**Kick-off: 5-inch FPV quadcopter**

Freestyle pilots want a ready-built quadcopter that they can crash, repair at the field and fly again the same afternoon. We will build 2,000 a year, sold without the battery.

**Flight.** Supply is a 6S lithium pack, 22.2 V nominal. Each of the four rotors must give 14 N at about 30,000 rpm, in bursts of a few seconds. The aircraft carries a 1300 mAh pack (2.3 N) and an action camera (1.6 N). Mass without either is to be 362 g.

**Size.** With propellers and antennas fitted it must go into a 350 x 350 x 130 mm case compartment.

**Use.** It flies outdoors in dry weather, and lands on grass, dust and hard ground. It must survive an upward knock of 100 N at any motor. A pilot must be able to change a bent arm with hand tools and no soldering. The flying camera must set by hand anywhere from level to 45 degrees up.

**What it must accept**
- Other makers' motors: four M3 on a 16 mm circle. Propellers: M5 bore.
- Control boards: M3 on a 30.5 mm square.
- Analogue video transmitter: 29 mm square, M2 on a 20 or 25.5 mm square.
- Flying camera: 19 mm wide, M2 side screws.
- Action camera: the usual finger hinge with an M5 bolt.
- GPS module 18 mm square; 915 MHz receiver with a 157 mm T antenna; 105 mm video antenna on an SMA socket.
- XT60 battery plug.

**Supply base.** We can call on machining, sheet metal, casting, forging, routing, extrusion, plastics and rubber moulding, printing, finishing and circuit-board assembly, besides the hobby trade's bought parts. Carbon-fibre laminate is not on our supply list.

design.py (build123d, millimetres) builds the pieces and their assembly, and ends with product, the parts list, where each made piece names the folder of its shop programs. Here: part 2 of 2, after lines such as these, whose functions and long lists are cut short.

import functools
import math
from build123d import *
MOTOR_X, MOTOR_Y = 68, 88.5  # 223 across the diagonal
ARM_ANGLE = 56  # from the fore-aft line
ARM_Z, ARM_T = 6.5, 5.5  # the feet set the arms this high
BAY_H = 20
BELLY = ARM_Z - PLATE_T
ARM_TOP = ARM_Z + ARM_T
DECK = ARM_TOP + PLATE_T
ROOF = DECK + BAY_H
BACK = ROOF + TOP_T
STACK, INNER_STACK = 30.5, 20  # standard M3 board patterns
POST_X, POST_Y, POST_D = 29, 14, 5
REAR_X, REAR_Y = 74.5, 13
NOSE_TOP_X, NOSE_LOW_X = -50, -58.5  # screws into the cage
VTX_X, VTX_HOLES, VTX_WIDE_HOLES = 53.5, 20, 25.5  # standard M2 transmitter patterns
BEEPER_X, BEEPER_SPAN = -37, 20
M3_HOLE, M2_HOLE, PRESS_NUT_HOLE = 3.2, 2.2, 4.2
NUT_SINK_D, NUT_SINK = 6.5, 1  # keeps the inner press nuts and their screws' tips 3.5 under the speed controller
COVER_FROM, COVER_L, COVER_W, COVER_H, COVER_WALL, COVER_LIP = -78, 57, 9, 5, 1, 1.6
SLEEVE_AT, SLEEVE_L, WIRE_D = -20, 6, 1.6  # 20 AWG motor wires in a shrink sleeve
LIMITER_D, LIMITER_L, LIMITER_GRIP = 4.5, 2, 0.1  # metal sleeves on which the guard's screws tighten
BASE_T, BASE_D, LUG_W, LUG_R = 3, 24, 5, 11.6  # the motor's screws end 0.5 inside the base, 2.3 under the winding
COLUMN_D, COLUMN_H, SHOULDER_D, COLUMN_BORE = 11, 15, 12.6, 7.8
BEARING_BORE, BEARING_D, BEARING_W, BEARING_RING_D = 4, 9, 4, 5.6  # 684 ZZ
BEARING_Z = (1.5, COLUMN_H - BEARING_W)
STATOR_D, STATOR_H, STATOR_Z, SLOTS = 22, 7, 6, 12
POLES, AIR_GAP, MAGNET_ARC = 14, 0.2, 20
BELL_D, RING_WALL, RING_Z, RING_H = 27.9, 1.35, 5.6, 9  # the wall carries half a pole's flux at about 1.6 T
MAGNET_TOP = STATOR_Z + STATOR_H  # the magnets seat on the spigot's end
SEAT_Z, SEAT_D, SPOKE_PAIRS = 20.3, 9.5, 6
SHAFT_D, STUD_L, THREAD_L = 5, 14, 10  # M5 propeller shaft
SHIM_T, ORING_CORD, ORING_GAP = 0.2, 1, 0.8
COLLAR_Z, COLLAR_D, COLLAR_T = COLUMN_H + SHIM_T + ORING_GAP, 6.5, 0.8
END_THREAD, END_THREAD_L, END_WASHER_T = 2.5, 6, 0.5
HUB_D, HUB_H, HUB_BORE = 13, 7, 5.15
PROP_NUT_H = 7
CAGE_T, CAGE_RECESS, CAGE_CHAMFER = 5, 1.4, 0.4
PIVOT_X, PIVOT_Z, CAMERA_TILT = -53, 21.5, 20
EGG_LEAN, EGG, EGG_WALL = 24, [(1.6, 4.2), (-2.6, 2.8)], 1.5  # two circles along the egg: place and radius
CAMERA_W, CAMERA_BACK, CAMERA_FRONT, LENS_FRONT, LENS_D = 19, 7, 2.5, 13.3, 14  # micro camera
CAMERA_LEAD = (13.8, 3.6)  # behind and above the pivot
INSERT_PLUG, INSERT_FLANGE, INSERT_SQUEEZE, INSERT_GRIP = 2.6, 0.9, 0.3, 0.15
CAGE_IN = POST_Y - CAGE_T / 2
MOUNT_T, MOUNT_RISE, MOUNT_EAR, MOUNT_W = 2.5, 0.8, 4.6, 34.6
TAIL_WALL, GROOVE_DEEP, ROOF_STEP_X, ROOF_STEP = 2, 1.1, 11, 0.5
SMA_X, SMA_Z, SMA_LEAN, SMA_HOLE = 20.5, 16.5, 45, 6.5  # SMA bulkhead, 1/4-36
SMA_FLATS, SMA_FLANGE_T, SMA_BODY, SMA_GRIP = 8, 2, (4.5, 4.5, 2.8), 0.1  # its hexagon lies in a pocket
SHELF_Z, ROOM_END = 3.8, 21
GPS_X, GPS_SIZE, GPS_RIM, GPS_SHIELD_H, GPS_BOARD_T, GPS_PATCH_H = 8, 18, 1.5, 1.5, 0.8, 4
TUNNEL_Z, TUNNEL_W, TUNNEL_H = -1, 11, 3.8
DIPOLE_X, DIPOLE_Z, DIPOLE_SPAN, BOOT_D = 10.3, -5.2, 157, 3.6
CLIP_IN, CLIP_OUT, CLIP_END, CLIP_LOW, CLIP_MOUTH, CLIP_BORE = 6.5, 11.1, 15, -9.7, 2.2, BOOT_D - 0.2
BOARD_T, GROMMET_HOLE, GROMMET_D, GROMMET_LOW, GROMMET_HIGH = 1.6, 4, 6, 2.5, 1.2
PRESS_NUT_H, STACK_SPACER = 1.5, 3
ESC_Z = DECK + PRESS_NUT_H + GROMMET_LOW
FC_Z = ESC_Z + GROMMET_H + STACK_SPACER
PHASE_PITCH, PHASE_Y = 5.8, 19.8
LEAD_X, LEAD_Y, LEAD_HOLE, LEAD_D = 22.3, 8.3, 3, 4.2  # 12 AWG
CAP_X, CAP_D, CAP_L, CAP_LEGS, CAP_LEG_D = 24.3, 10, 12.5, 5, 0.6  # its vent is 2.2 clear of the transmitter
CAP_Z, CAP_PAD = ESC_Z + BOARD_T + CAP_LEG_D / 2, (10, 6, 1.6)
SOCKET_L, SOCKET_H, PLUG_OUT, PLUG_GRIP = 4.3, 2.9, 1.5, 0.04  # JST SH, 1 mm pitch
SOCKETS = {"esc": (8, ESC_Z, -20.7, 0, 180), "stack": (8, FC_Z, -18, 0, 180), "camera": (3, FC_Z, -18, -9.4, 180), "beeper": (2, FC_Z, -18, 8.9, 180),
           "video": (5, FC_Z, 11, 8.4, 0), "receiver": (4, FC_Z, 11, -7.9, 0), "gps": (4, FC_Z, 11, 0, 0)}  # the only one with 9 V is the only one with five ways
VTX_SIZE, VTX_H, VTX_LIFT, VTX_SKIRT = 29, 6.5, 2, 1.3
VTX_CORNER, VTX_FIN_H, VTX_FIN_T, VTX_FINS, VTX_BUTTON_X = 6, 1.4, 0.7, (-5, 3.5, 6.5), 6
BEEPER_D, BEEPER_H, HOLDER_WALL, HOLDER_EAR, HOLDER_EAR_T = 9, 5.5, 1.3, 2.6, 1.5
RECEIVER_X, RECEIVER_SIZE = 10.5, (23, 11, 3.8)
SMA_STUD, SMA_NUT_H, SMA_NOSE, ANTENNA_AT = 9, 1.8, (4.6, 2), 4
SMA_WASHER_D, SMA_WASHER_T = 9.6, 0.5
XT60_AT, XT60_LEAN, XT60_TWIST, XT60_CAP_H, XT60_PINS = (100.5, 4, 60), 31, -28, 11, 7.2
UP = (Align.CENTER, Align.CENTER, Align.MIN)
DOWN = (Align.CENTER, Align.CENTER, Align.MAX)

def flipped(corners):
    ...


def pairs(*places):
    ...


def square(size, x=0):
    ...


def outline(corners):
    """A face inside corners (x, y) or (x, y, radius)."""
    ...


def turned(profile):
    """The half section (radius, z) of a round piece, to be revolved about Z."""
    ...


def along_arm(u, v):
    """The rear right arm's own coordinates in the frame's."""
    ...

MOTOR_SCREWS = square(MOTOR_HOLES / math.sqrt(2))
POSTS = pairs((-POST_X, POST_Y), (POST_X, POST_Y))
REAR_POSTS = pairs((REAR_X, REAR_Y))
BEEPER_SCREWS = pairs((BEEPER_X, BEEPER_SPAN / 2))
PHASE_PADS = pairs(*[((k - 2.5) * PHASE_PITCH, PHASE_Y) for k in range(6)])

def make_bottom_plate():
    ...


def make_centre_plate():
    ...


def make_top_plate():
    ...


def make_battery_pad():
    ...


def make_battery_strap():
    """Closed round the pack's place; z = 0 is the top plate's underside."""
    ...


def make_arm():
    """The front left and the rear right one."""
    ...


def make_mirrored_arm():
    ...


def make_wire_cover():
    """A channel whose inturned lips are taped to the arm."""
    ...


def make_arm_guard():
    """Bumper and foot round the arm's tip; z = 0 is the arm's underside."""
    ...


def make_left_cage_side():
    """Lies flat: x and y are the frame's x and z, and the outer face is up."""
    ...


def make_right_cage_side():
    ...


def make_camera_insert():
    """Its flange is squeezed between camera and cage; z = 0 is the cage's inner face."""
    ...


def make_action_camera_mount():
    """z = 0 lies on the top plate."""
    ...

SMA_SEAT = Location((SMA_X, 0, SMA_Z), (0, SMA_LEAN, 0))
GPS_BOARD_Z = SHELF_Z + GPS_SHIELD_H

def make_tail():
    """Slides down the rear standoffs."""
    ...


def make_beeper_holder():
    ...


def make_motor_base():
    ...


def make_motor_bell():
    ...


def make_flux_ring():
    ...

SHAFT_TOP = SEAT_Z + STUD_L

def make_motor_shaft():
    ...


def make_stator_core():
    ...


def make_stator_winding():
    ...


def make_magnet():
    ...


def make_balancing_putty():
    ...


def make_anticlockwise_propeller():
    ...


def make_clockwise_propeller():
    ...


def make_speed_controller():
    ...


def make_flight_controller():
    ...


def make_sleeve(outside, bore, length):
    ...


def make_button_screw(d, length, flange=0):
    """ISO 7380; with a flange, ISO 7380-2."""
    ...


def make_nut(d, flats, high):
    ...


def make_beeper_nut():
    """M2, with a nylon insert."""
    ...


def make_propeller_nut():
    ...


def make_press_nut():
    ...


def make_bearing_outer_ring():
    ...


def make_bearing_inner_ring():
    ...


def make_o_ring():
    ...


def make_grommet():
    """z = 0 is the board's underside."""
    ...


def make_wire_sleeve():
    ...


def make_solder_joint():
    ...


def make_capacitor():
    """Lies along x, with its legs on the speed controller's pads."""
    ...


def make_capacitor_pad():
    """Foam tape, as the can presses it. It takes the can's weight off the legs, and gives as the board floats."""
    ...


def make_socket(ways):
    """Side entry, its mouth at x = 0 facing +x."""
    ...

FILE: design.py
def make_plug(ways):
    with BuildPart() as plug:
        with Locations((0, 0, SOCKET_H / 2)):
            Box(3, ways + 0.8 + PLUG_GRIP, 1.8, align=(Align.MAX, Align.CENTER, Align.CENTER))
            Box(PLUG_OUT, ways + 1.6, 2.4, align=(Align.MIN, Align.CENTER, Align.CENTER))
        with Locations((0, ways / 2 - 0.5, SOCKET_H / 2 + 0.9)):
            Box(3, 0.5, 0.25, align=(Align.MAX, Align.CENTER, Align.MIN))
    return plug.part


def make_camera():
    """Looks along -x from its pivot."""
    ahead = Plane((0, 0, 0), x_dir=(0, 1, 0), z_dir=(-1, 0, 0))
    with BuildPart() as camera:
        with BuildSketch(ahead.offset(-CAMERA_BACK)):
            RectangleRounded(CAMERA_W, CAMERA_W, 2)
        extrude(amount=CAMERA_BACK + CAMERA_FRONT)
        chamfer(camera.faces().sort_by(Axis.X)[0].edges(), 0.8)
        with Locations((CAMERA_BACK, 0, 0)):
            Box(3, 14, 14, align=(Align.MIN, Align.CENTER, Align.CENTER))  # back cover
            with Locations((0, 0, CAMERA_LEAD[1])):
                Box(CAMERA_LEAD[0] - CAMERA_BACK, 6, 3.6, align=(Align.MIN, Align.CENTER, Align.CENTER))  # the lead's plug, which ends the tilt at top plate and beeper holder
        with BuildSketch(ahead.offset(CAMERA_FRONT + 1.5)):
            Circle(8)
            with PolarLocations(8.3, 20):
                Circle(0.7, mode=Mode.SUBTRACT)
        extrude(amount=2)  # the lens's lock ring
        r = LENS_D / 2
        barrel = [(-CAMERA_FRONT, 0), (-CAMERA_FRONT, r), (-6, r), (-6, r - 1), (-7.5, r - 1), (-8.5, r), (0.5 - LENS_FRONT, r), (-LENS_FRONT, r - 0.5), (-LENS_FRONT, r - 1.3), (1.5 - LENS_FRONT, 3), (1.5 - LENS_FRONT, 0)]
        revolve(outline(barrel), Axis.X)
        for side in (-1, 1):
            with Locations(Location((0, side * CAMERA_W / 2, 0), (-90 * side, 0, 0))):
                Cylinder(1, 4, align=DOWN, mode=Mode.SUBTRACT)  # M2
    return camera.part


def make_camera_lens():
    with BuildPart() as lens:
        revolve(outline([(1.5 - LENS_FRONT, 0), (1.5 - LENS_FRONT, 2.9), (1.1 - LENS_FRONT, 2.9), (0.5 - LENS_FRONT, 1.2, 3), (0.5 - LENS_FRONT, 0)]), Axis.X)
    return lens.part


def make_video_transmitter():
    """z = 0 is the case's underside; it stands on four tapped feet."""
    half, between = VTX_SIZE / 2, VTX_SIZE - 2 * VTX_CORNER
    with BuildPart() as case:
        with BuildSketch():
            RectangleRounded(VTX_SIZE, VTX_SIZE, 1.5)
        extrude(amount=VTX_H)
        chamfer(case.faces().sort_by(Axis.Z)[-1].edges(), 0.4)
        with BuildSketch(Plane.XY.offset(VTX_H)):  # leaves a pad at each corner, and fins across
            RectangleRounded(between, VTX_SIZE + 6, 1)
            RectangleRounded(VTX_SIZE + 6, between, 1)
            with Locations(*pairs(*[(x, half - 3.5) for x in VTX_FINS])):
                Rectangle(VTX_FIN_T, 6, mode=Mode.SUBTRACT)
            with Locations(*[(side * (half - 2.5), y) for side in (-1, 1) for y in range(-6, 7, 3)]):
                Rectangle(4, VTX_FIN_T, mode=Mode.SUBTRACT)
        extrude(amount=-VTX_FIN_H, mode=Mode.SUBTRACT)
        with BuildSketch():  # the lower cover, cut back at the corners
            Rectangle(VTX_SIZE - 7, VTX_SIZE - 0.6)
            Rectangle(VTX_SIZE - 0.6, VTX_SIZE - 7)
        extrude(amount=-VTX_SKIRT)
        with Locations(*[(side * VTX_BUTTON_X, -half, VTX_H / 2) for side in (-1, 1)]):
            Box(5, 2, 2.4, mode=Mode.SUBTRACT)  # windows of the band and power buttons
        with Locations(*[(x, y, -VTX_LIFT) for x, y in square(VTX_HOLES)]):
            Cylinder(2, VTX_LIFT, align=UP)
            Cylinder(1, VTX_LIFT + 4, align=UP, mode=Mode.SUBTRACT)  # M2
    return case.part


def make_transmitter_case_screw():
    """Only the head shows."""
    with BuildPart() as head:
        Cylinder(1.4, 0.9, align=DOWN)
        fillet(head.edges().sort_by(Axis.Z)[0], 0.5)
    return head.part


def make_transmitter_button():
    with BuildPart() as button:
        Box(4.6, 0.3, 2.2, align=(Align.CENTER, Align.MAX, Align.CENTER))
        Box(2, 1.1, 1.2, align=(Align.CENTER, Align.MAX, Align.CENTER))
    return button.part


def make_beeper():
    with BuildPart() as beeper:
        Cylinder(BEEPER_D / 2, BEEPER_H, align=UP)
        Cylinder(1, 1, align=UP, mode=Mode.SUBTRACT)
    return beeper.part


def make_gps():
    with BuildPart() as gps:
        inner = GPS_SIZE - 2 * GPS_RIM
        for z, size, high in ((0, inner, GPS_SHIELD_H), (GPS_SHIELD_H, GPS_SIZE, GPS_BOARD_T), (GPS_SHIELD_H + GPS_BOARD_T, inner, GPS_PATCH_H)):  # shield, board, patch antenna
            with BuildSketch(Plane.XY.offset(z)):
                RectangleRounded(size, size, 1)
            extrude(amount=high)
    return gps.part


def make_receiver():
    with BuildPart() as receiver:
        Box(*RECEIVER_SIZE, align=UP)
        fillet(receiver.edges().filter_by(Axis.X), 1)
    return receiver.part


def make_receiver_antenna():
    """A T dipole along y."""
    half = [(2.4, CLIP_IN - 0.3), (BOOT_D / 2, CLIP_IN - 0.3), (BOOT_D / 2, 14), (1.5, 18.5), (0.7, 18.5), (0.7, DIPOLE_SPAN / 2 - 10),
            (1.4, DIPOLE_SPAN / 2 - 10, 0.5), (1.4, DIPOLE_SPAN / 2, 1.1), (0, DIPOLE_SPAN / 2)]
    with BuildPart() as antenna:
        revolve(outline([*half, *flipped(half)]), Axis.Y)
    return antenna.part


def make_sma_socket():
    """Right-angle bulkhead jack; z = 0 is the wall's outer face."""
    with BuildPart() as socket:
        Cylinder(6.35 / 2, SMA_STUD, align=UP)
        Cylinder(6.35 / 2, TAIL_WALL, align=DOWN)
        with BuildSketch(Plane.XY.offset(-TAIL_WALL - SMA_FLANGE_T)):
            RegularPolygon(SMA_FLATS / 2, 6, major_radius=False)
        extrude(amount=SMA_FLANGE_T + 0.2)  # the nut draws it into the wall
        with Locations((0, 0, -TAIL_WALL - SMA_FLANGE_T)):
            Box(*SMA_BODY, align=DOWN)
        with Locations((0, 0, SMA_STUD)):
            Cylinder(SMA_NOSE[0] / 2, SMA_NOSE[1], align=DOWN, mode=Mode.SUBTRACT)
    return socket.part


def make_antenna_plug():
    hexagon = make_nut(6.35, 8, 6)
    with BuildPart() as plug:
        with Locations((0, 0, 1.5)):
            add(hexagon)
        revolve(turned([(6.35 / 2, 0), (3.8, 0), (3.8, 8.3), (0, 8.3), (0, SMA_STUD - ANTENNA_AT), (6.35 / 2, SMA_STUD - ANTENNA_AT)]), Axis.Z)
        with Locations((0, 0, SMA_STUD - ANTENNA_AT)):
            Cylinder(SMA_NOSE[0] / 2 - 0.03, SMA_NOSE[1], align=DOWN)  # seats in the socket
    return plug.part


def make_antenna_mast():
    with BuildPart() as mast:
        revolve(turned([(0, 8.3), (3.6, 8.3), (3.6, 19, 1), (3, 20), (2.9, 24.5), (2.2, 25), (2.2, 85.5), (3.5, 86), (3.5, 89), (0, 89)]), Axis.Z)
    return mast.part


def make_antenna_cap():
    with BuildPart() as cap:
        revolve(turned([(0, 89), (3.6, 89), (3.6, 89.4), (5.4, 89.4), (5.4, 88.8), (6.9, 88.8, 0.6), (6.9, 91), (6.6, 91), (6.6, 91.4), (7.2, 91.4),
                        (7.2, 104, 1.2), (5, 104), (4.8, 103.5), (0, 103.5)]), Axis.Z)
    return cap.part


def xt60_section(more=0):
    x, y = 4.1 + more, 7.8 + more
    return outline([(-x, -y, 0.4), (x, -y, 0.4), (x, y - 2.6, 0.4), (x - 2.6, y, 0.4), (2.6 - x, y, 0.4), (-x, y - 2.6, 0.4)])


def make_battery_plug():
    """XT60, pins inside the shroud; z = 0 is where the leads enter its cap."""
    with BuildPart() as plug:
        extrude(Pos(0, 0, XT60_CAP_H) * xt60_section(), 12.5)
        extrude(Pos(0, 0, XT60_CAP_H) * xt60_section(0.4), 1)
        extrude(Pos(0, 0, XT60_CAP_H + 5) * xt60_section(-0.7), 7.5, mode=Mode.SUBTRACT)
        with Locations(*[(side * 4.1, -1, XT60_CAP_H + 3) for side in (-1, 1)]):
            Box(0.6, 10, 2.6, mode=Mode.SUBTRACT)  # finger grips
    return plug.part


def make_battery_plug_pin():
    with BuildPart() as pin:
        Cylinder(1.75, 6.5, align=UP)
        fillet(pin.edges().group_by(Axis.Z)[-1], 0.8)
        with Locations((0, 0, 6.5)):
            Box(4, 0.4, 5, align=DOWN, mode=Mode.SUBTRACT)
            Box(0.4, 4, 5, align=DOWN, mode=Mode.SUBTRACT)
    return pin.part


def make_battery_plug_cap():
    with BuildPart() as cap:
        loft([xt60_section(-0.4), Pos(0, 0, XT60_CAP_H) * xt60_section(0.1)])
        with Locations(*pairs((0, XT60_PINS / 2))):
            Hole(LEAD_D / 2 + 0.1)
        with Locations((-5.6, 0), (5.6, 0)):
            Cylinder(2.4, XT60_CAP_H - 1, align=UP, mode=Mode.SUBTRACT)  # the waist between the leads
    return cap.part


# ======== Places
CORNERS = {"front left": (-1, -1), "front right": (-1, 1), "rear right": (1, 1), "rear left": (1, -1)}
TIPS = [Location((sx * MOTOR_X, sy * MOTOR_Y, ARM_Z), (0, 0, sy * (90 - sx * (90 - ARM_ANGLE)))) for sx, sy in CORNERS.values()]
MOTORS = [tip * Pos(0, 0, ARM_T) for tip in TIPS]
ROTORS = [Location((sx * MOTOR_X, sy * MOTOR_Y, ARM_TOP), (0, 0, angle)) for (sx, sy), angle in zip(CORNERS.values(), (-3, 0, 61, 59))]
OVER = Rot(180, 0, 0)
TAIL_AT = Pos(REAR_X, 0, DECK)
SMA_AT = TAIL_AT * SMA_SEAT
CAMERA_AT = Location((PIVOT_X, 0, PIVOT_Z), (0, CAMERA_TILT, 0))
SIDES = [Pos(PIVOT_X, side * CAGE_IN, PIVOT_Z) * Rot(0, EGG_LEAN, 0) * Rot(90, 0, 0) * Rot(0, 90 + 90 * side, 0) for side in (-1, 1)]
PLUG_AT = Pos(XT60_AT) * Rot(0, XT60_LEAN, 0) * Rot(-4, 0, 0) * Rot(0, 0, XT60_TWIST)
SOCKET_AT = {name: Location((x, y, z + BOARD_T), (0, 0, facing)) for name, (_, z, x, y, facing) in SOCKETS.items()}


# ======== Wiring
def cable(d, finish, *stops, end="frame"):
    """stops: (point, direction). The last one lies on the body named."""
    bodies = ["frame"] * (len(stops) - 1) + [end]
    return {"d": d, "finish": finish, "through": [[body, list(point), list(Vector(way).normalized())] for body, (point, way) in zip(bodies, stops)]}


def loom(colours, *stops, end="frame"):
    """Signal wires side by side along y. stops: (point, direction, pitch)."""
    return [cable(0.7, f"{colour} rubber", *[(Vector(point) + (0, (k - (len(colours) - 1) / 2) * pitch, 0), way) for point, way, pitch in stops], end=end) for k, colour in enumerate(colours)]


def at(place, point, way=(0, 0, 1)):
    return (place * Pos(point)).position, (place * Pos(way)).position - place.position


def plug_end(name, way=1):
    return *at(SOCKET_AT[name], (PLUG_OUT, 0, SOCKET_H / 2), (way, 0, 0)), 1


def motor_wires(sx, sy):
    """Three phases: out of the winding, under the cover, then in arches to their pads."""
    top = ESC_Z + BOARD_T
    inward = (-math.cos(math.radians(ARM_ANGLE)), -math.sin(math.radians(ARM_ANGLE)))
    arches = [[((17.6, 21.8, 21.7), (-0.85, -0.3, 0.35))],
              [((21.2, 21.2, 19.4), (-0.45, -0.2, 0.85)), ((14.5, 20.2, 24), (-1, -0.1, 0))],
              [((22.9, 19.9, 19.8), (-0.4, -0.2, 0.9)), ((13, 19.4, 26), (-1, 0, 0))]]
    landings = [(-0.6, -0.7, -0.35), (-0.85, 0, -0.5), (-0.75, 0, -0.65)]
    wires = []
    for k, (arch, landing) in enumerate(zip(arches, landings)):
        v = (1 - k) * 1.8
        stops = [((*along_arm(u, v), ARM_TOP + z), (*inward, dip)) for u, z, dip in ((-7.5, 4.3, -0.8), (SLEEVE_AT + SLEEVE_L, 1.3, 0), (SLEEVE_AT, 1.3, 0), (COVER_FROM + 5, 2, 0), (COVER_FROM, 2.9, 0.4))]
        stops += [*arch, (((2.5 - k) * PHASE_PITCH, PHASE_Y, top + 1), landing)]
        wires.append(cable(WIRE_D, "black rubber", *[((sx * x, sy * y, z), (sx * i, sy * j, h)) for (x, y, z), (i, j, h) in stops]))
    return wires


def battery_lead(side, finish, sway):
    return cable(LEAD_D, finish, ((LEAD_X, side * LEAD_Y, ESC_Z + 0.9), (0.24, 0.03 * side, 1)), ((34, side * 8.8, 30), (1, 0.09 * side, 0)), ((47, side * 9.6, 29.8), (1, 0, 0)),
                 ((62, side * 7.8, 30.2), (1, -0.2 * side, 0.08)), ((73.4, side * 5.6, 35.6), (0.66, -0.08 * side, 0.72)), ((86, sway, 46), (0.78, 0.15, 0.6)), at(PLUG_AT, (0, side * XT60_PINS / 2, 0)), at(PLUG_AT, (0, side * XT60_PINS / 2, XT60_CAP_H)))


def wiring():
    aft, level, serial = (1, 0, 0), FC_Z + BOARD_T + SOCKET_H / 2, ["black", "red", "yellow", "white"]
    vtx_top, gps_pads = DECK + VTX_LIFT + VTX_H - VTX_FIN_H, (REAR_X + GPS_X - (GPS_SIZE - GPS_RIM) / 2, 0, DECK + GPS_BOARD_Z + GPS_BOARD_T)
    return [
        battery_lead(-1, "#f07424 rubber", -3.5), battery_lead(1, "black rubber", 5.6),
        *[wire for corner in CORNERS.values() for wire in motor_wires(*corner)],
        *loom(["black", "red", "yellow", "green", *["white"] * 4], plug_end("esc"), ((-27, 0, 26.2), (0, 0, 1), 1), plug_end("stack", -1)),
        *loom([*serial, "blue"], plug_end("video"), ((22, 3.7, level), aft, 0.75), ((38, 3.7, 29.5), (1, 0, -0.3), 0.75), ((47, 3.7, vtx_top), (0.6, 0, -0.8), 1)),
        *loom(serial, plug_end("gps"), ((22, 0, level), aft, 0.75), ((65, 0, 28.5), (1, 0, -0.1), 0.75), (gps_pads, (0.15, 0, -1), 0.75)),
        *loom(serial, plug_end("receiver"), ((22, -3.3, level), aft, 0.75), ((63, -3.3, 26.5), (1, 0, -0.1), 0.75), ((69.3, -3.3, 20.5), (0, 0, -1), 0.75), ((73.5, -3.3, DECK + 1.2), aft, 0.75)),
        *loom(serial[:3], plug_end("camera"), ((-25.3, -7.5, 24), (-0.15, 0.3, -1), 1), ((-28.5, -3.5, 17.2), (-0.8, 0.55, -0.3), 1), ((-34, 0, 17.5), (-1, 0.15, 0.1), 1), (*at(CAMERA_AT, (CAMERA_LEAD[0], 0, CAMERA_LEAD[1]), (-1, 0, 0)), 1), end="camera"),
        *loom(serial[:2], ((BEEPER_X + 1.5, 1.5, ARM_Z + BEEPER_H), (0, 0.2, 1), 2), ((-31.5, 7, 20), (0.5, 0.4, 0.8), 1), plug_end("beeper", -1)),
        cable(1.4, "grey rubber", ((60, 4.5, vtx_top), (0.6, 0.1, 0.8)), ((72, 8.2, 26.5), (1, 0.05, 0.1)), ((85.5, 8.1, 27.6), aft),  # runs beside the GPS's patch
              at(SMA_AT, (0, SMA_BODY[1] / 2, -TAIL_WALL - SMA_FLANGE_T - SMA_BODY[2] / 2), (0, -1, 0))),
        cable(1.1, "black rubber", ((75.5, 3, DECK + TUNNEL_Z), (0, 0, -1)), at(TAIL_AT, (DIPOLE_X - 2.4, 1, DIPOLE_Z), aft)),
    ]


if __name__ == "__main__":
    arm, mirrored_arm, guard, cover, insert = make_arm(), make_mirrored_arm(), make_arm_guard(), make_wire_cover(), make_camera_insert()
    base, bell, ring, shaft = make_motor_base(), make_motor_bell(), make_flux_ring(), make_motor_shaft()
    core, winding, magnet, putty = make_stator_core(), make_stator_winding(), make_magnet(), make_balancing_putty()
    anticlockwise, clockwise, prop_nut = make_anticlockwise_propeller(), make_clockwise_propeller(), make_propeller_nut()
    outer_ring, inner_ring = make_bearing_outer_ring(), make_bearing_inner_ring()
    shim, o_ring, end_washer, end_screw = make_sleeve(BEARING_RING_D, BEARING_BORE, SHIM_T), make_o_ring(), make_sleeve(6, 2.7, END_WASHER_T), make_button_screw(END_THREAD, 5)
    m3 = {length: make_button_screw(3, length) for length in (6, 8, 10, 12, 16, 30)}
    flanged, m2, m2_nut, stack_nut = make_button_screw(3, 8, 6.9), make_button_screw(2, 8), make_beeper_nut(), make_nut(3, 5.5, 2.4)
    press_nut, standoff, grommet, joint = make_press_nut(), make_sleeve(POST_D, 3, BAY_H), make_grommet(), make_solder_joint()
    stack_spacer, limiter = make_sleeve(6, M3_HOLE, STACK_SPACER), make_sleeve(LIMITER_D, M3_HOLE, LIMITER_L)
    socket, plug = {n: make_socket(n) for n in (2, 3, 4, 5, 8)}, {n: make_plug(n) for n in (2, 3, 4, 5, 8)}
    button, case_screw, pin, sleeve = make_transmitter_button(), make_transmitter_case_screw(), make_battery_plug_pin(), make_wire_sleeve()
    poles = [Location((0, 0, STATOR_Z), (0, 0, (k + 0.5) * 360 / POLES - MAGNET_ARC / 2)) for k in range(POLES)]
    assembly = Compound(children=[
        Location((0, 0, BELLY)) * make_bottom_plate(),  # Bottom plate-1
        Location((0, 0, ARM_TOP)) * make_centre_plate(),  # Centre plate-1
        Location((0, 0, ROOF)) * make_top_plate(),  # Top plate-1
        Location((0, 0, BACK)) * make_battery_pad(),  # Battery pad-1
        Location((0, 0, ROOF)) * make_battery_strap(),  # Battery strap-1
        *[tip * arm for tip in TIPS[::2]],  # Arm
        *[tip * mirrored_arm for tip in TIPS[1::2]],  # Mirrored arm
        *[tip * guard for tip in TIPS],  # Arm guard
        *[motor * Pos(COVER_FROM, 0, 0) * cover for motor in MOTORS],  # Wire cover
        *[motor * Pos(SLEEVE_AT, 0, 0) * sleeve for motor in MOTORS],  # Wire sleeve
        *[Pos(x, y, DECK - sunk) * press_nut for size, sunk in ((STACK, 0), (INNER_STACK, NUT_SINK)) for x, y in square(size)],  # Press nut
        *[Pos(x, y, DECK) * standoff for x, y in POSTS + REAR_POSTS],  # Standoff
        *[Pos(x, y, BELLY) * OVER * m3[12] for x, y in square(INNER_STACK)],  # Arm root screw
        *[Pos(x, y, BELLY) * OVER * m3[30] for x, y in square(STACK)],  # Stack screw
        *[Pos(x, y, BELLY) * OVER * m3[16] for x, y in POSTS],  # Arm clamp screw
        *[Pos(x, y, ARM_TOP) * OVER * m3[10] for x, y in REAR_POSTS],  # Rear standoff screw
        *[Pos(x, y, BELLY) * OVER * m3[6] for x, y in pairs((NOSE_LOW_X, POST_Y))],  # Cage screw
        *[Pos(x, y, BACK) * m3[6] for x, y in POSTS[2:] + REAR_POSTS],  # Top plate screw
        *[Pos(x, y, BACK + MOUNT_T) * flanged for x, y in pairs((NOSE_TOP_X, POST_Y)) + POSTS[:2]],  # Mount screw

        Location((0, -CAGE_IN, 0), (90, 0, 0)) * make_left_cage_side(),  # Left cage side-1
        Location((0, CAGE_IN, 0), (90, 0, 0)) * make_right_cage_side(),  # Right cage side-1
        *[side * insert for side in SIDES],  # Camera insert
        *[side * Pos(0, 0, INSERT_PLUG) * m2 for side in SIDES],  # Camera screw
        CAMERA_AT * make_camera(),  # Camera-1
        CAMERA_AT * make_camera_lens(),  # Camera lens-1
        Location((0, 0, BACK)) * make_action_camera_mount(),  # Action camera mount-1
        *[motor * base for motor in MOTORS],  # Motor base
        *[motor * Pos(0, 0, STATOR_Z) * core for motor in MOTORS],  # Stator core
        *[motor * Pos(0, 0, STATOR_Z) * winding for motor in MOTORS],  # Stator winding
        *[motor * Pos(0, 0, z) * outer_ring for motor in MOTORS for z in BEARING_Z],  # Bearing outer ring
        *[rotor * Pos(0, 0, z) * inner_ring for rotor in ROTORS for z in BEARING_Z],  # Bearing inner ring
        *[rotor * bell for rotor in ROTORS],  # Motor bell
        *[rotor * Pos(0, 0, RING_Z) * ring for rotor in ROTORS],  # Flux ring
        *[rotor * pole * magnet for rotor in ROTORS for pole in poles[::2]],  # North magnet
        *[rotor * pole * magnet for rotor in ROTORS for pole in poles[1::2]],  # South magnet
        *[rotor * Pos(0, 0, MAGNET_TOP + 0.2) * putty for rotor in ROTORS],  # Balancing putty
        *[rotor * shaft for rotor in ROTORS],  # Motor shaft
        *[rotor * Pos(0, 0, COLUMN_H) * shim for rotor in ROTORS],  # Bearing shim
        *[rotor * Pos(0, 0, COLLAR_Z - ORING_GAP / 2) * o_ring for rotor in ROTORS],  # Preload ring
        *[rotor * Pos(0, 0, BEARING_Z[0] - END_WASHER_T) * end_washer for rotor in ROTORS],  # Shaft washer
        *[rotor * Pos(0, 0, BEARING_Z[0] - END_WASHER_T) * OVER * end_screw for rotor in ROTORS],  # Shaft screw
        *[rotor * Pos(0, 0, SEAT_Z) * anticlockwise for rotor in ROTORS[::2]],  # Anticlockwise propeller
        *[rotor * Pos(0, 0, SEAT_Z) * clockwise for rotor in ROTORS[1::2]],  # Clockwise propeller
        *[rotor * Pos(0, 0, SEAT_Z + HUB_H) * prop_nut for rotor in ROTORS],  # Propeller nut
        *[tip * Pos(x, y) * OVER * m3[8] for tip in TIPS for x, y in MOTOR_SCREWS[:2]],  # Motor screw
        *[tip * Pos(x, y, -LIMITER_L) * limiter for tip in TIPS for x, y in MOTOR_SCREWS[2:]],  # Guard sleeve
        *[tip * Pos(x, y, -LIMITER_L) * OVER * m3[10] for tip in TIPS for x, y in MOTOR_SCREWS[2:]],  # Guard screw
        Location((0, 0, ESC_Z)) * make_speed_controller(),  # Speed controller-1
        Location((0, 0, FC_Z)) * make_flight_controller(),  # Flight controller-1
        *[Pos(x, y, z) * grommet for z in (ESC_Z, FC_Z) for x, y in square(STACK)],  # Grommet
        *[Pos(x, y, ESC_Z + BOARD_T + GROMMET_HIGH) * stack_spacer for x, y in square(STACK)],  # Stack spacer
        *[Pos(x, y, FC_Z + BOARD_T + GROMMET_HIGH) * stack_nut for x, y in square(STACK)],  # Stack nut
        *[Pos(x, y, ESC_Z + BOARD_T) * joint for x, y in PHASE_PADS],  # Solder joint
        Location((CAP_X, 0, CAP_Z)) * make_capacitor(),  # Capacitor-1
        Location((CAP_X + CAP_L / 2, 0, DECK)) * make_capacitor_pad(),  # Capacitor pad-1
        *[SOCKET_AT[name] * socket[8] for name in ("esc", "stack")],  # Stack socket
        *[SOCKET_AT[name] * plug[8] for name in ("esc", "stack")],  # Stack plug
        *[SOCKET_AT[name] * socket[4] for name in ("receiver", "gps")],  # Serial socket
        *[SOCKET_AT[name] * plug[4] for name in ("receiver", "gps")],  # Serial plug
        SOCKET_AT["video"] * socket[5],  # Video socket-1
        SOCKET_AT["video"] * plug[5],  # Video plug-1
        SOCKET_AT["beeper"] * socket[2],  # Beeper socket-1
        SOCKET_AT["beeper"] * plug[2],  # Beeper plug-1
        SOCKET_AT["camera"] * socket[3],  # Camera socket-1
        SOCKET_AT["camera"] * plug[3],  # Camera plug-1
        Location((VTX_X, 0, DECK + VTX_LIFT)) * make_video_transmitter(),  # Video transmitter-1
        *[Pos(VTX_X + side * VTX_BUTTON_X, 1 - VTX_SIZE / 2, DECK + VTX_LIFT + VTX_H / 2) * button for side in (-1, 1)],  # Transmitter button
        *[Pos(x, y, DECK + VTX_LIFT) * case_screw for x, y in square(VTX_WIDE_HOLES, VTX_X)],  # Transmitter case screw
        *[Pos(x, y, ARM_TOP) * OVER * m2 for x, y in square(VTX_HOLES, VTX_X)],  # Transmitter screw
        Location((BEEPER_X, 0, ARM_Z)) * make_beeper_holder(),  # Beeper holder-1
        Location((BEEPER_X, 0, ARM_Z)) * make_beeper(),  # Beeper-1
        *[Pos(x, y, BELLY) * OVER * m2 for x, y in BEEPER_SCREWS],  # Beeper screw
        *[Pos(x, y, ARM_Z + HOLDER_EAR_T) * m2_nut for x, y in BEEPER_SCREWS],  # Beeper nut
        TAIL_AT * make_tail(),  # Tail-1
        TAIL_AT * Pos(GPS_X, 0, SHELF_Z) * make_gps(),  # GPS module-1
        TAIL_AT * Pos(RECEIVER_X, 0, TUNNEL_Z) * make_receiver(),  # Receiver-1
        TAIL_AT * Pos(DIPOLE_X, 0, DIPOLE_Z) * make_receiver_antenna(),  # Receiver antenna-1
        SMA_AT * make_sma_socket(),  # Antenna socket-1
        SMA_AT * make_sleeve(SMA_WASHER_D, SMA_HOLE, SMA_WASHER_T),  # Antenna socket washer-1
        SMA_AT * Pos(0, 0, SMA_WASHER_T) * make_nut(6.35, SMA_FLATS, SMA_NUT_H),  # Antenna socket nut-1
        SMA_AT * Pos(0, 0, ANTENNA_AT) * make_antenna_plug(),  # Video antenna plug-1
        SMA_AT * Pos(0, 0, ANTENNA_AT) * make_antenna_mast(),  # Video antenna mast-1
        SMA_AT * Pos(0, 0, ANTENNA_AT) * make_antenna_cap(),  # Video antenna cap-1
        PLUG_AT * make_battery_plug(),  # Battery plug-1
        PLUG_AT * make_battery_plug_cap(),  # Battery plug cap-1
        *[PLUG_AT * Pos(x, y, XT60_CAP_H + 5) * pin for x, y in pairs((0, XT60_PINS / 2))],  # Battery plug pin
    ])

    def copies(name, count, first=1):
        return [f"{name}-{k}" for k in range(first, first + count)]

    def thread(d, pitch, start, end, male=False):
        return {"male": male, "d": d, "pitch": pitch, "from": list(start), "to": list(end)}

    def made(folder, material, finish, *threads):
        return {"folder": folder, "material": material, "finish": finish, **({"threads": list(threads)} if threads else {})}

    def bought(name, material, finish, grams, *threads):
        return {"bought": name, "material": material, "finish": finish, "grams": grams, **({"threads": list(threads)} if threads else {})}

    def put(names, way=(0, 0, 1), travel=40):
        return {"put": names if isinstance(names, list) else [names], "from": list(way), "travel": travel}

    def magnets(n):
        return [name for pole in ("North", "South") for name in copies(f"{pole} magnet", POLES // 2, POLES // 2 * (n - 1) + 1)]

    def motor_steps(n):
        """Stator and rotor are built apart, each with its own press fits, then slid together and held by the shaft's screw. Two screws fix the motor at once, and two more its guard."""
        lower, upper = ([f"Bearing outer ring-{k}", f"Bearing inner ring-{k}"] for k in (2 * n - 1, 2 * n))
        return [
            {"group": f"rotor {n}", "steps": [{"put": [f"Motor bell-{n}"]}, put(f"Motor shaft-{n}", BELOW), put(f"Flux ring-{n}", BELOW), put(magnets(n), BELOW),
                                              # The rotor is spun on a balancer, which sets the putty's size and place for G6.3 (0.04 g mm)
                                              {"put": [f"Balancing putty-{n}"], "path": [list(at(ROTORS[n - 1], (0, 0, 0), (-2, 0, 0))[1]), [0, 0, -40]]},
                                              put(f"Preload ring-{n}", BELOW), put(f"Bearing shim-{n}", BELOW)]},
            {"group": f"motor {n}", "steps": [{"put": [f"Motor base-{n}"]}, put(lower, BELOW), put(upper), put([f"Stator core-{n}", f"Stator winding-{n}"]), put(f"@rotor {n}"),
                                              put(f"Shaft washer-{n}", BELOW), put(f"Shaft screw-{n}", BELOW)]},
            put(f"@motor {n}"), put(copies("Motor screw", 2, 2 * n - 1), BELOW),
            {"group": f"guard {n}", "steps": [{"put": [f"Arm guard-{n}"]}, put(copies("Guard sleeve", 2, 2 * n - 1))]}, put(f"@guard {n}", BELOW), put(copies("Guard screw", 2, 2 * n - 1), BELOW),
        ]

    def board_steps(name, grommets, sockets):
        return [{"group": name.lower(), "steps": [{"put": [f"{name}-1"]}, put(sockets), put(grommets)]}, put(f"@{name.lower()}")]

    BELOW, AHEAD, BEHIND, LEFT, RIGHT = (0, 0, -1), (-1, 0, 0), (1, 0, 0), (0, -1, 0), (0, 1, 0)
    SMA_WAY = at(SMA_AT, (0, 0, 0))[1]
    CARBON, TPU, ANODISED, STEEL = "#26282c plastic", "#1c1c1e plastic", "#1e1f22 anodised", "stainless steel"
    STATOR, CAMERA = "wound brushless motor stator 2207, 12 slots, 1960 KV, 25.2 V 40 A", "analogue FPV micro camera 19 mm, 5 V 0.6 W"
    TRANSMITTER, ANTENNA, XT60 = "5.8 GHz video transmitter module 1.6 W, 9 V, in finned case", "5.8 GHz LHCP antenna, SMA, 105 long", "XT60H battery plug 60 A with cap"
    ARMS, JST = ["Arm-1", "Mirrored arm-1", "Arm-2", "Mirrored arm-2"], {"Stack": (8, 2), "Video": (5, 1), "Serial": (4, 2), "Camera": (3, 1), "Beeper": (2, 1)}  # ways, and how many
    FC_SOCKETS = ["Stack socket-2", "Video socket-1", *copies("Serial socket", 2), "Camera socket-1", "Beeper socket-1"]
    PROPELLERS = ["Anticlockwise propeller-1", "Clockwise propeller-1", "Anticlockwise propeller-2", "Clockwise propeller-2"]
    M2_SCREW = bought("button head socket screw M2x8, A2, with nylon locking patch", STEEL, STEEL, 0.2, thread(2, 0.4, (0, 0, 0), (0, 0, -8), True))
    CAGE_THREADS = lambda z: [thread(3, 0.5, (NOSE_LOW_X, ARM_Z, z), (NOSE_LOW_X, ARM_Z + 3.2, z)), thread(3, 0.5, (NOSE_TOP_X, ROOF, z), (NOSE_TOP_X, ROOF - 3, z))]

    product = {
        "name": "5-inch FPV quadcopter",
        "yearly": 2000,
        "pieces": {
            "Bottom plate": made("bottom_plate", "phenolic laminate", CARBON),
            "Centre plate": made("centre_plate", "phenolic laminate", CARBON),
            "Top plate": made("top_plate", "phenolic laminate", CARBON),
            "Arm": made("arm", "aluminium 7075-T6", "#26282c anodised"),
            "Mirrored arm": made("mirrored_arm", "aluminium 7075-T6", "#26282c anodised"),
            "Battery pad": made("battery_pad", "rubber EPDM", "#38393c rubber"),
            "Arm guard": made("arm_guard", "TPU", TPU),
            "Wire cover": made("wire_cover", "PC", "black plastic"),
            "Left cage side": made("left_cage_side", "aluminium 6061-T6", "#08a5e4 anodised", *CAGE_THREADS(CAGE_T / 2)),
            "Right cage side": made("right_cage_side", "aluminium 6061-T6", "#08a5e4 anodised", *CAGE_THREADS(-CAGE_T / 2)),
            "Camera insert": made("camera_insert", "silicone", "black rubber"),
            "Action camera mount": made("action_camera_mount", "TPU", TPU),
            "Tail": made("tail", "TPU", TPU),
            "Beeper holder": made("beeper_holder", "TPU", TPU),
            "Motor base": made("motor_base", "aluminium 7075-T6", ANODISED, *[thread(3, 0.5, (x, y, 0), (x, y, BASE_T)) for x, y in MOTOR_SCREWS]),
            "Motor bell": made("motor_bell", "aluminium 7075-T6", "#3c3f45 anodised"),
            "Flux ring": made("flux_ring", "mild steel S235", "black paint"),
            "Motor shaft": made("motor_shaft", "stainless steel 420", STEEL, thread(SHAFT_D, 0.8, (0, 0, SHAFT_TOP), (0, 0, SHAFT_TOP - THREAD_L), True),
                                thread(END_THREAD, 0.45, (0, 0, BEARING_Z[0]), (0, 0, BEARING_Z[0] + END_THREAD_L))),
            "Anticlockwise propeller": made("anticlockwise_propeller", "PC", "#0aa0e6 translucent plastic"),
            "Clockwise propeller": made("clockwise_propeller", "PC", "#0aa0e6 translucent plastic"),
            "Speed controller": made("speed_controller", "FR4", "black"),
            "Flight controller": made("flight_controller", "FR4", "black"),
            "Stator core": bought(STATOR, "electrical steel", "dark grey paint", 7.6),
            "Stator winding": bought(STATOR, "copper", "copper", 4.6),
            **{f"{pole} magnet": bought(f"neodymium arc magnet N52SH, 7 x 4.4 x 1.4, {pole.lower()} pole inward", "neodymium", "nickel", 0.3) for pole in ("North", "South")},
            "Balancing putty": bought("two-part epoxy balancing putty", "epoxy", "blue plastic", 0.01),
            "Bearing outer ring": {"bought": "BEARING 684"},
            "Bearing inner ring": {"bought": "BEARING 684"},
            "Bearing shim": bought("shim ring 4 x 5.6 x 0.2", "brass", "brass", 0.02),
            "Preload ring": {"bought": "ORING 4x1"},
            "Shaft washer": {"bought": "ISO7089 M2.5"},
            "Shaft screw": {"bought": "ISO7380 M2.5x5 with thread lock patch"},
            "Propeller nut": bought("flanged nylon-insert lock nut M5", "aluminium 7075", ANODISED, 0.7, thread(SHAFT_D, 0.8, (0, 0, 0), (0, 0, PROP_NUT_H - 0.5))),
            **{name: {"bought": f"ISO7380 M3x{length} with thread lock patch", "finish": STEEL} for name, length in (
                ("Arm root screw", 12), ("Stack screw", 30), ("Arm clamp screw", 16), ("Rear standoff screw", 10), ("Cage screw", 6), ("Top plate screw", 6), ("Motor screw", 8), ("Guard screw", 10))},
            "Guard sleeve": bought("round spacer M3 x 2, bore 3.2, outside 4.5, aluminium", "aluminium 6061", ANODISED, 0.04),
            "Mount screw": bought("flanged button head screw ISO 7380-2 M3x8, A2, with thread lock patch", STEEL, STEEL, 0.7, thread(3, 0.5, (0, 0, 0), (0, 0, -8), True)),
            "Camera screw": M2_SCREW, "Transmitter screw": M2_SCREW, "Beeper screw": M2_SCREW,
            "Beeper nut": {"bought": "ISO10511 M2", "finish": "blackened steel"},
            "Press nut": {"bought": "CLINCH M3"},  # the kind for laminate, whose knurled shank broaches its hole
            "Standoff": bought("aluminium round standoff M3 x 20, threaded, outside 5", "aluminium 6061", ANODISED, 0.7, thread(3, 0.5, (0, 0, 0), (0, 0, BAY_H))),
            "Grommet": bought("silicone damping grommet M3 for a 4 mm hole", "silicone", "black rubber", 0.1),
            "Stack spacer": bought("round spacer M3 x 3, bore 3.2, outside 6, nylon", "nylon", "black plastic", 0.07),
            "Stack nut": bought("nylon hexagon nut M3", "nylon", "black plastic", 0.05, thread(3, 0.5, (0, 0, 0), (0, 0, 2.4))),
            "Wire sleeve": bought("heat-shrink sleeve 6 mm", "polyolefin", "black rubber", 0.04),
            "Solder joint": bought("solder preform SAC305", "tin", "chrome", 0.08),
            "Capacitor": bought("low-ESR electrolytic capacitor 470 uF 35 V, 10 x 12.5", "aluminium", "black plastic", 1.6),
            "Capacitor pad": bought("double-sided foam tape 10 x 6 x 1.6", "foam", "black rubber", 0.02),
            "Battery strap": bought("hook-and-loop battery strap 250 x 20 x 1.5", "nylon", "black rubber", 6),
            **{f"{name} {part}": bought(f"JST SH {ways}-way {part}", "PA9T", "white plastic", round(0.015 * ways, 2)) for name, (ways, _) in JST.items() for part in ("socket", "plug")},
            "Camera": bought(CAMERA, "ABS", "black plastic", 7.5, *[thread(2, 0.4, (0, side * CAMERA_W / 2, 0), (0, side * (CAMERA_W / 2 - 4), 0)) for side in (-1, 1)]),
            "Camera lens": bought(CAMERA, "glass", "#10141c glass", 0.1),
            "Video transmitter": bought(TRANSMITTER, "aluminium", "#08a5e4 anodised", 10, *[thread(2, 0.4, (x, y, -VTX_LIFT), (x, y, 4)) for x, y in square(VTX_HOLES)]),
            "Transmitter case screw": bought(TRANSMITTER, "steel", "blackened steel", 0.04),
            "Transmitter button": bought(TRANSMITTER, "PA6", "black plastic", 0.02),
            "Beeper": bought("active beeper 9 x 5.5, 5 V 30 mA", "PBT", "black plastic", 0.7),
            "GPS module": bought("GPS module 18 x 18 with patch antenna in shrink sleeve, 5 V 0.2 W", "ceramic", "#2c2e33 plastic", 4.5),
            "Receiver": bought("915 MHz radio receiver module in shrink sleeve, 5 V 0.5 W", "FR4", "#d8dce4 plastic", 1.2),
            "Receiver antenna": bought("915 MHz T dipole antenna", "PVC", "black plastic", 2.6),
            "Antenna socket": bought("SMA right-angle bulkhead jack", "brass", "gold", 2.6, thread(6.35, 0.706, (0, 0, 0), (0, 0, SMA_STUD), True)),
            "Antenna socket washer": bought("SMA panel washer", "brass", "gold", 0.15),
            "Antenna socket nut": bought("SMA panel nut 1/4-36", "brass", "gold", 0.3, thread(6.35, 0.706, (0, 0, 0), (0, 0, SMA_NUT_H))),
            "Video antenna plug": bought(ANTENNA, "brass", "#e6dcc0 metal", 2.2, thread(6.35, 0.706, (0, 0, 0), (0, 0, SMA_STUD - ANTENNA_AT))),
            "Video antenna mast": bought(ANTENNA, "PVC", "black plastic", 3.5),
            "Video antenna cap": bought(ANTENNA, "PC", "#565b68 plastic", 2),
            "Battery plug": bought(XT60, "PA6", "#f6be32 plastic", 1.3),
            "Battery plug cap": bought(XT60, "PA6", "#6e737f plastic", 0.7),
            "Battery plug pin": bought(XT60, "brass", "gold", 0.4),
        },
        "bodies": {
            "frame": ["Bottom plate-1"],
            **{f"{corner} rotor": [*[f"{piece}-{n}" for piece in ("Motor bell", "Flux ring", "Motor shaft", "Balancing putty", "Bearing shim", "Preload ring", "Shaft washer", "Shaft screw", "Propeller nut")],
                                   PROPELLERS[n - 1], *magnets(n), *copies("Bearing inner ring", 2, 2 * n - 1)] for n, corner in enumerate(CORNERS, 1)},
            "camera": ["Camera-1", "Camera lens-1", *copies("Camera screw", 2)],
        },
        "joins": [
            *[[nut, "Centre plate-1", "press"] for nut in copies("Press nut", 8)],
            ["Battery pad-1", "Top plate-1", "glue"],
            ["Battery strap-1", "Top plate-1", "glue"],  # taped, so that it stays in place when open
            *[[f"Wire cover-{n}", name, "glue"] for n, name in enumerate(ARMS, 1)],
            *[[f"Guard sleeve-{k + 1}", f"Arm guard-{k // 2 + 1}", "press"] for k in range(8)],
            *[[f"{a}-{n}", f"{b}-{n}", how] for n in range(1, 5) for a, b, how in (
                ("Stator core", "Motor base", "glue"), ("Flux ring", "Motor bell", "glue"), ("Balancing putty", "Motor bell", "glue"), ("Motor shaft", "Motor bell", "press"))],
            *[[f"Bearing outer ring-{k + 1}", f"Motor base-{k // 2 + 1}", "press"] for k in range(8)],
            *[[name, f"Flux ring-{n}", "glue"] for n in range(1, 5) for name in magnets(n)],
            ["Camera insert-1", "Left cage side-1", "press"], ["Camera insert-2", "Right cage side-1", "press"],
            *[[f"Grommet-{k + 1}", "Speed controller-1" if k < 4 else "Flight controller-1", "snap"] for k in range(8)],
            *[[part, "Speed controller-1", "solder"] for part in ("Stack socket-1", "Capacitor-1", *copies("Solder joint", 12))],
            ["Capacitor pad-1", "Centre plate-1", "glue"], ["Capacitor pad-1", "Capacitor-1", "glue"],
            *[[part, "Flight controller-1", "solder"] for part in FC_SOCKETS],
            *[[f"{name} plug-{k + 1}", f"{name} socket-{k + 1}", "press"] for name, (_, count) in JST.items() for k in range(count)],  # held by friction, and pulled by hand
            # Beeper and receiver are wedged by hand in soft, tapered pockets, and pull out again
            ["Beeper-1", "Beeper holder-1", "press"], ["Receiver-1", "Tail-1", "press"], ["GPS module-1", "Tail-1", "snap"], ["Receiver antenna-1", "Tail-1", "snap"],
        ],
        "joints": [
            *[{"name": f"{corner} rotor", "type": "hinge", "on": "frame", "moves": f"{corner} rotor", "at": list(rotor.position), "axis": [0, 0, 1]} for corner, rotor in zip(CORNERS, ROTORS)],
            {"name": "camera tilt", "type": "hinge", "on": "frame", "moves": "camera", "at": [PIVOT_X, 0, PIVOT_Z], "axis": [0, 1, 0], "range": [-44 - CAMERA_TILT, 45 - CAMERA_TILT],
             "holds_by": ["Camera insert-1", "Camera-1"]},  # flown between level and 45 up; both inserts grip it alike
        ],
        # 1960 rpm/V gives 4.87 mN m/A: 0.19 N m at 40 A, 0.1 N m lasting; 30,000 rpm under the propeller's load
        "drives": [{"joint": f"{corner} rotor", "by": [f"Stator core-{n}", f"Flux ring-{n}"], "rated": 0.1, "peak": 0.19, "speed": 180000} for n, corner in enumerate(CORNERS, 1)],
        "balances": True,  # it flies
        "carries": [{"on": ["Battery pad-1"], "newtons": 2.3}, {"on": ["Action camera mount-1"], "newtons": 1.6}],
        # Rails: battery 6S, 22.2 V (25.2 full), XT60 and 12 AWG leads, 60 A lasting and 140 A for seconds -> speed controller, with 470 uF across it.
        #   On it: 8 V 0.1 A for the gate drivers, 3.3 V for the processors; each motor has a bridge of six 1.2 milliohm MOSFETs (20.5 A lasting, 39 A peak),
        #   three 20 AWG wires, and senses its angle by back-EMF. A temperature sensor cuts back the motors' current from 100 °C, but no lower than 10 A each.
        #   Eight-wire harness: battery, ground, current, telemetry and four throttle signals -> flight controller.
        #   9 V 1 A -> video transmitter (five wires; coaxial lead to the SMA socket). 5 V 1 A -> receiver and GPS (four wires each), camera (three), beeper (two, switched).
        #   There is no brake, fuse or stop button: a switch on the pilot's radio, or 1 s without signal, disarms the bridges, and the plug isolates.
        "cables": wiring(),
        "order": [
            {"put": ["Bottom plate-1"]}, *[put(name) for name in ARMS],
            {"group": "deck", "steps": [{"put": ["Centre plate-1"]}, put(copies("Press nut", 8))]}, put("@deck"),
            put(copies("Arm root screw", 4), BELOW), put(copies("Stack screw", 4), BELOW),
            put(copies("Standoff", 6)), put(copies("Arm clamp screw", 4), BELOW), put(copies("Rear standoff screw", 2), BELOW),
            *[step for n in range(1, 5) for step in motor_steps(n)], put(copies("Wire sleeve", 4)), put("Capacitor pad-1"),
            *board_steps("Speed controller", copies("Grommet", 4), ["Stack socket-1", "Capacitor-1"]), put(copies("Solder joint", 12)), put(copies("Wire cover", 4)), put(copies("Stack spacer", 4)),
            *board_steps("Flight controller", copies("Grommet", 4, 5), FC_SOCKETS), put(copies("Stack nut", 4)), put(copies("Stack plug", 2), AHEAD, 5),
            put(["Video transmitter-1", *copies("Transmitter button", 2), *copies("Transmitter case screw", 4)]), put(copies("Transmitter screw", 4), BELOW), put("Video plug-1", BEHIND, 5),
            {"group": "beeper", "steps": [{"put": ["Beeper holder-1"]}, put("Beeper-1", BELOW)]}, put("@beeper"), put(copies("Beeper screw", 2), BELOW), put(copies("Beeper nut", 2)),
            put("Beeper plug-1", AHEAD, 5),
            {"group": "cage", "steps": [{"put": ["Camera-1", "Camera lens-1"]}, put("Camera insert-1", LEFT), put("Camera insert-2", RIGHT), put("Left cage side-1", LEFT), put("Right cage side-1", RIGHT),
                                        put("Camera screw-1", LEFT), put("Camera screw-2", RIGHT)]}, put("@cage"), put(copies("Cage screw", 2), BELOW), put("Camera plug-1", AHEAD, 5),
            {"group": "tail", "steps": [{"put": ["Tail-1"]}, {"put": ["Antenna socket-1"], "path": [list(SMA_WAY * -10), [-40, 0, 0]]}, put("Antenna socket washer-1", SMA_WAY),
                                        put("Antenna socket nut-1", SMA_WAY), put("GPS module-1", AHEAD), put("Receiver-1", AHEAD), put("Receiver antenna-1", BEHIND)]},
            put("@tail"), put(copies("Serial plug", 2), BEHIND, 5),
            put(["Battery plug-1", "Battery plug cap-1", *copies("Battery plug pin", 2)]),
            {"group": "roof", "steps": [{"put": ["Top plate-1"]}, put("Battery pad-1"), put("Battery strap-1", AHEAD)]}, put("@roof"),
            put(copies("Top plate screw", 4)), put("Action camera mount-1"), put(copies("Mount screw", 4)),
            put(["Video antenna plug-1", "Video antenna mast-1", "Video antenna cap-1"], SMA_WAY), put(PROPELLERS), put(copies("Propeller nut", 4)),
        ],
        "show": [
            {"move": {"camera tilt": -5 - CAMERA_TILT}, "seconds": 0.7}, {"move": {"camera tilt": 45 - CAMERA_TILT}, "seconds": 1}, {"move": {"camera tilt": 0}, "seconds": 0.6},
            {"move": {f"{corner} rotor": sx * sy * 360 for corner, (sx, sy) in CORNERS.items()}, "seconds": 1.2},
            {"move": {f"{corner} rotor": sx * sy * 2880 for corner, (sx, sy) in CORNERS.items()}, "seconds": 3, "steady": True},
        ],
        "spec": {"grams": 362, "volts": 22.2, "use": "outdoor", "rpm": 30000,
                 "loads": [*[{"on": name, "newtons": 14, "way": [0, 0, 1]} for name in copies("Motor bell", 4)],
                           {"on": "Battery pad-1", "newtons": 17, "way": list(BELOW)}, {"on": "Action camera mount-1", "newtons": 12, "way": list(BELOW)}]},
    }
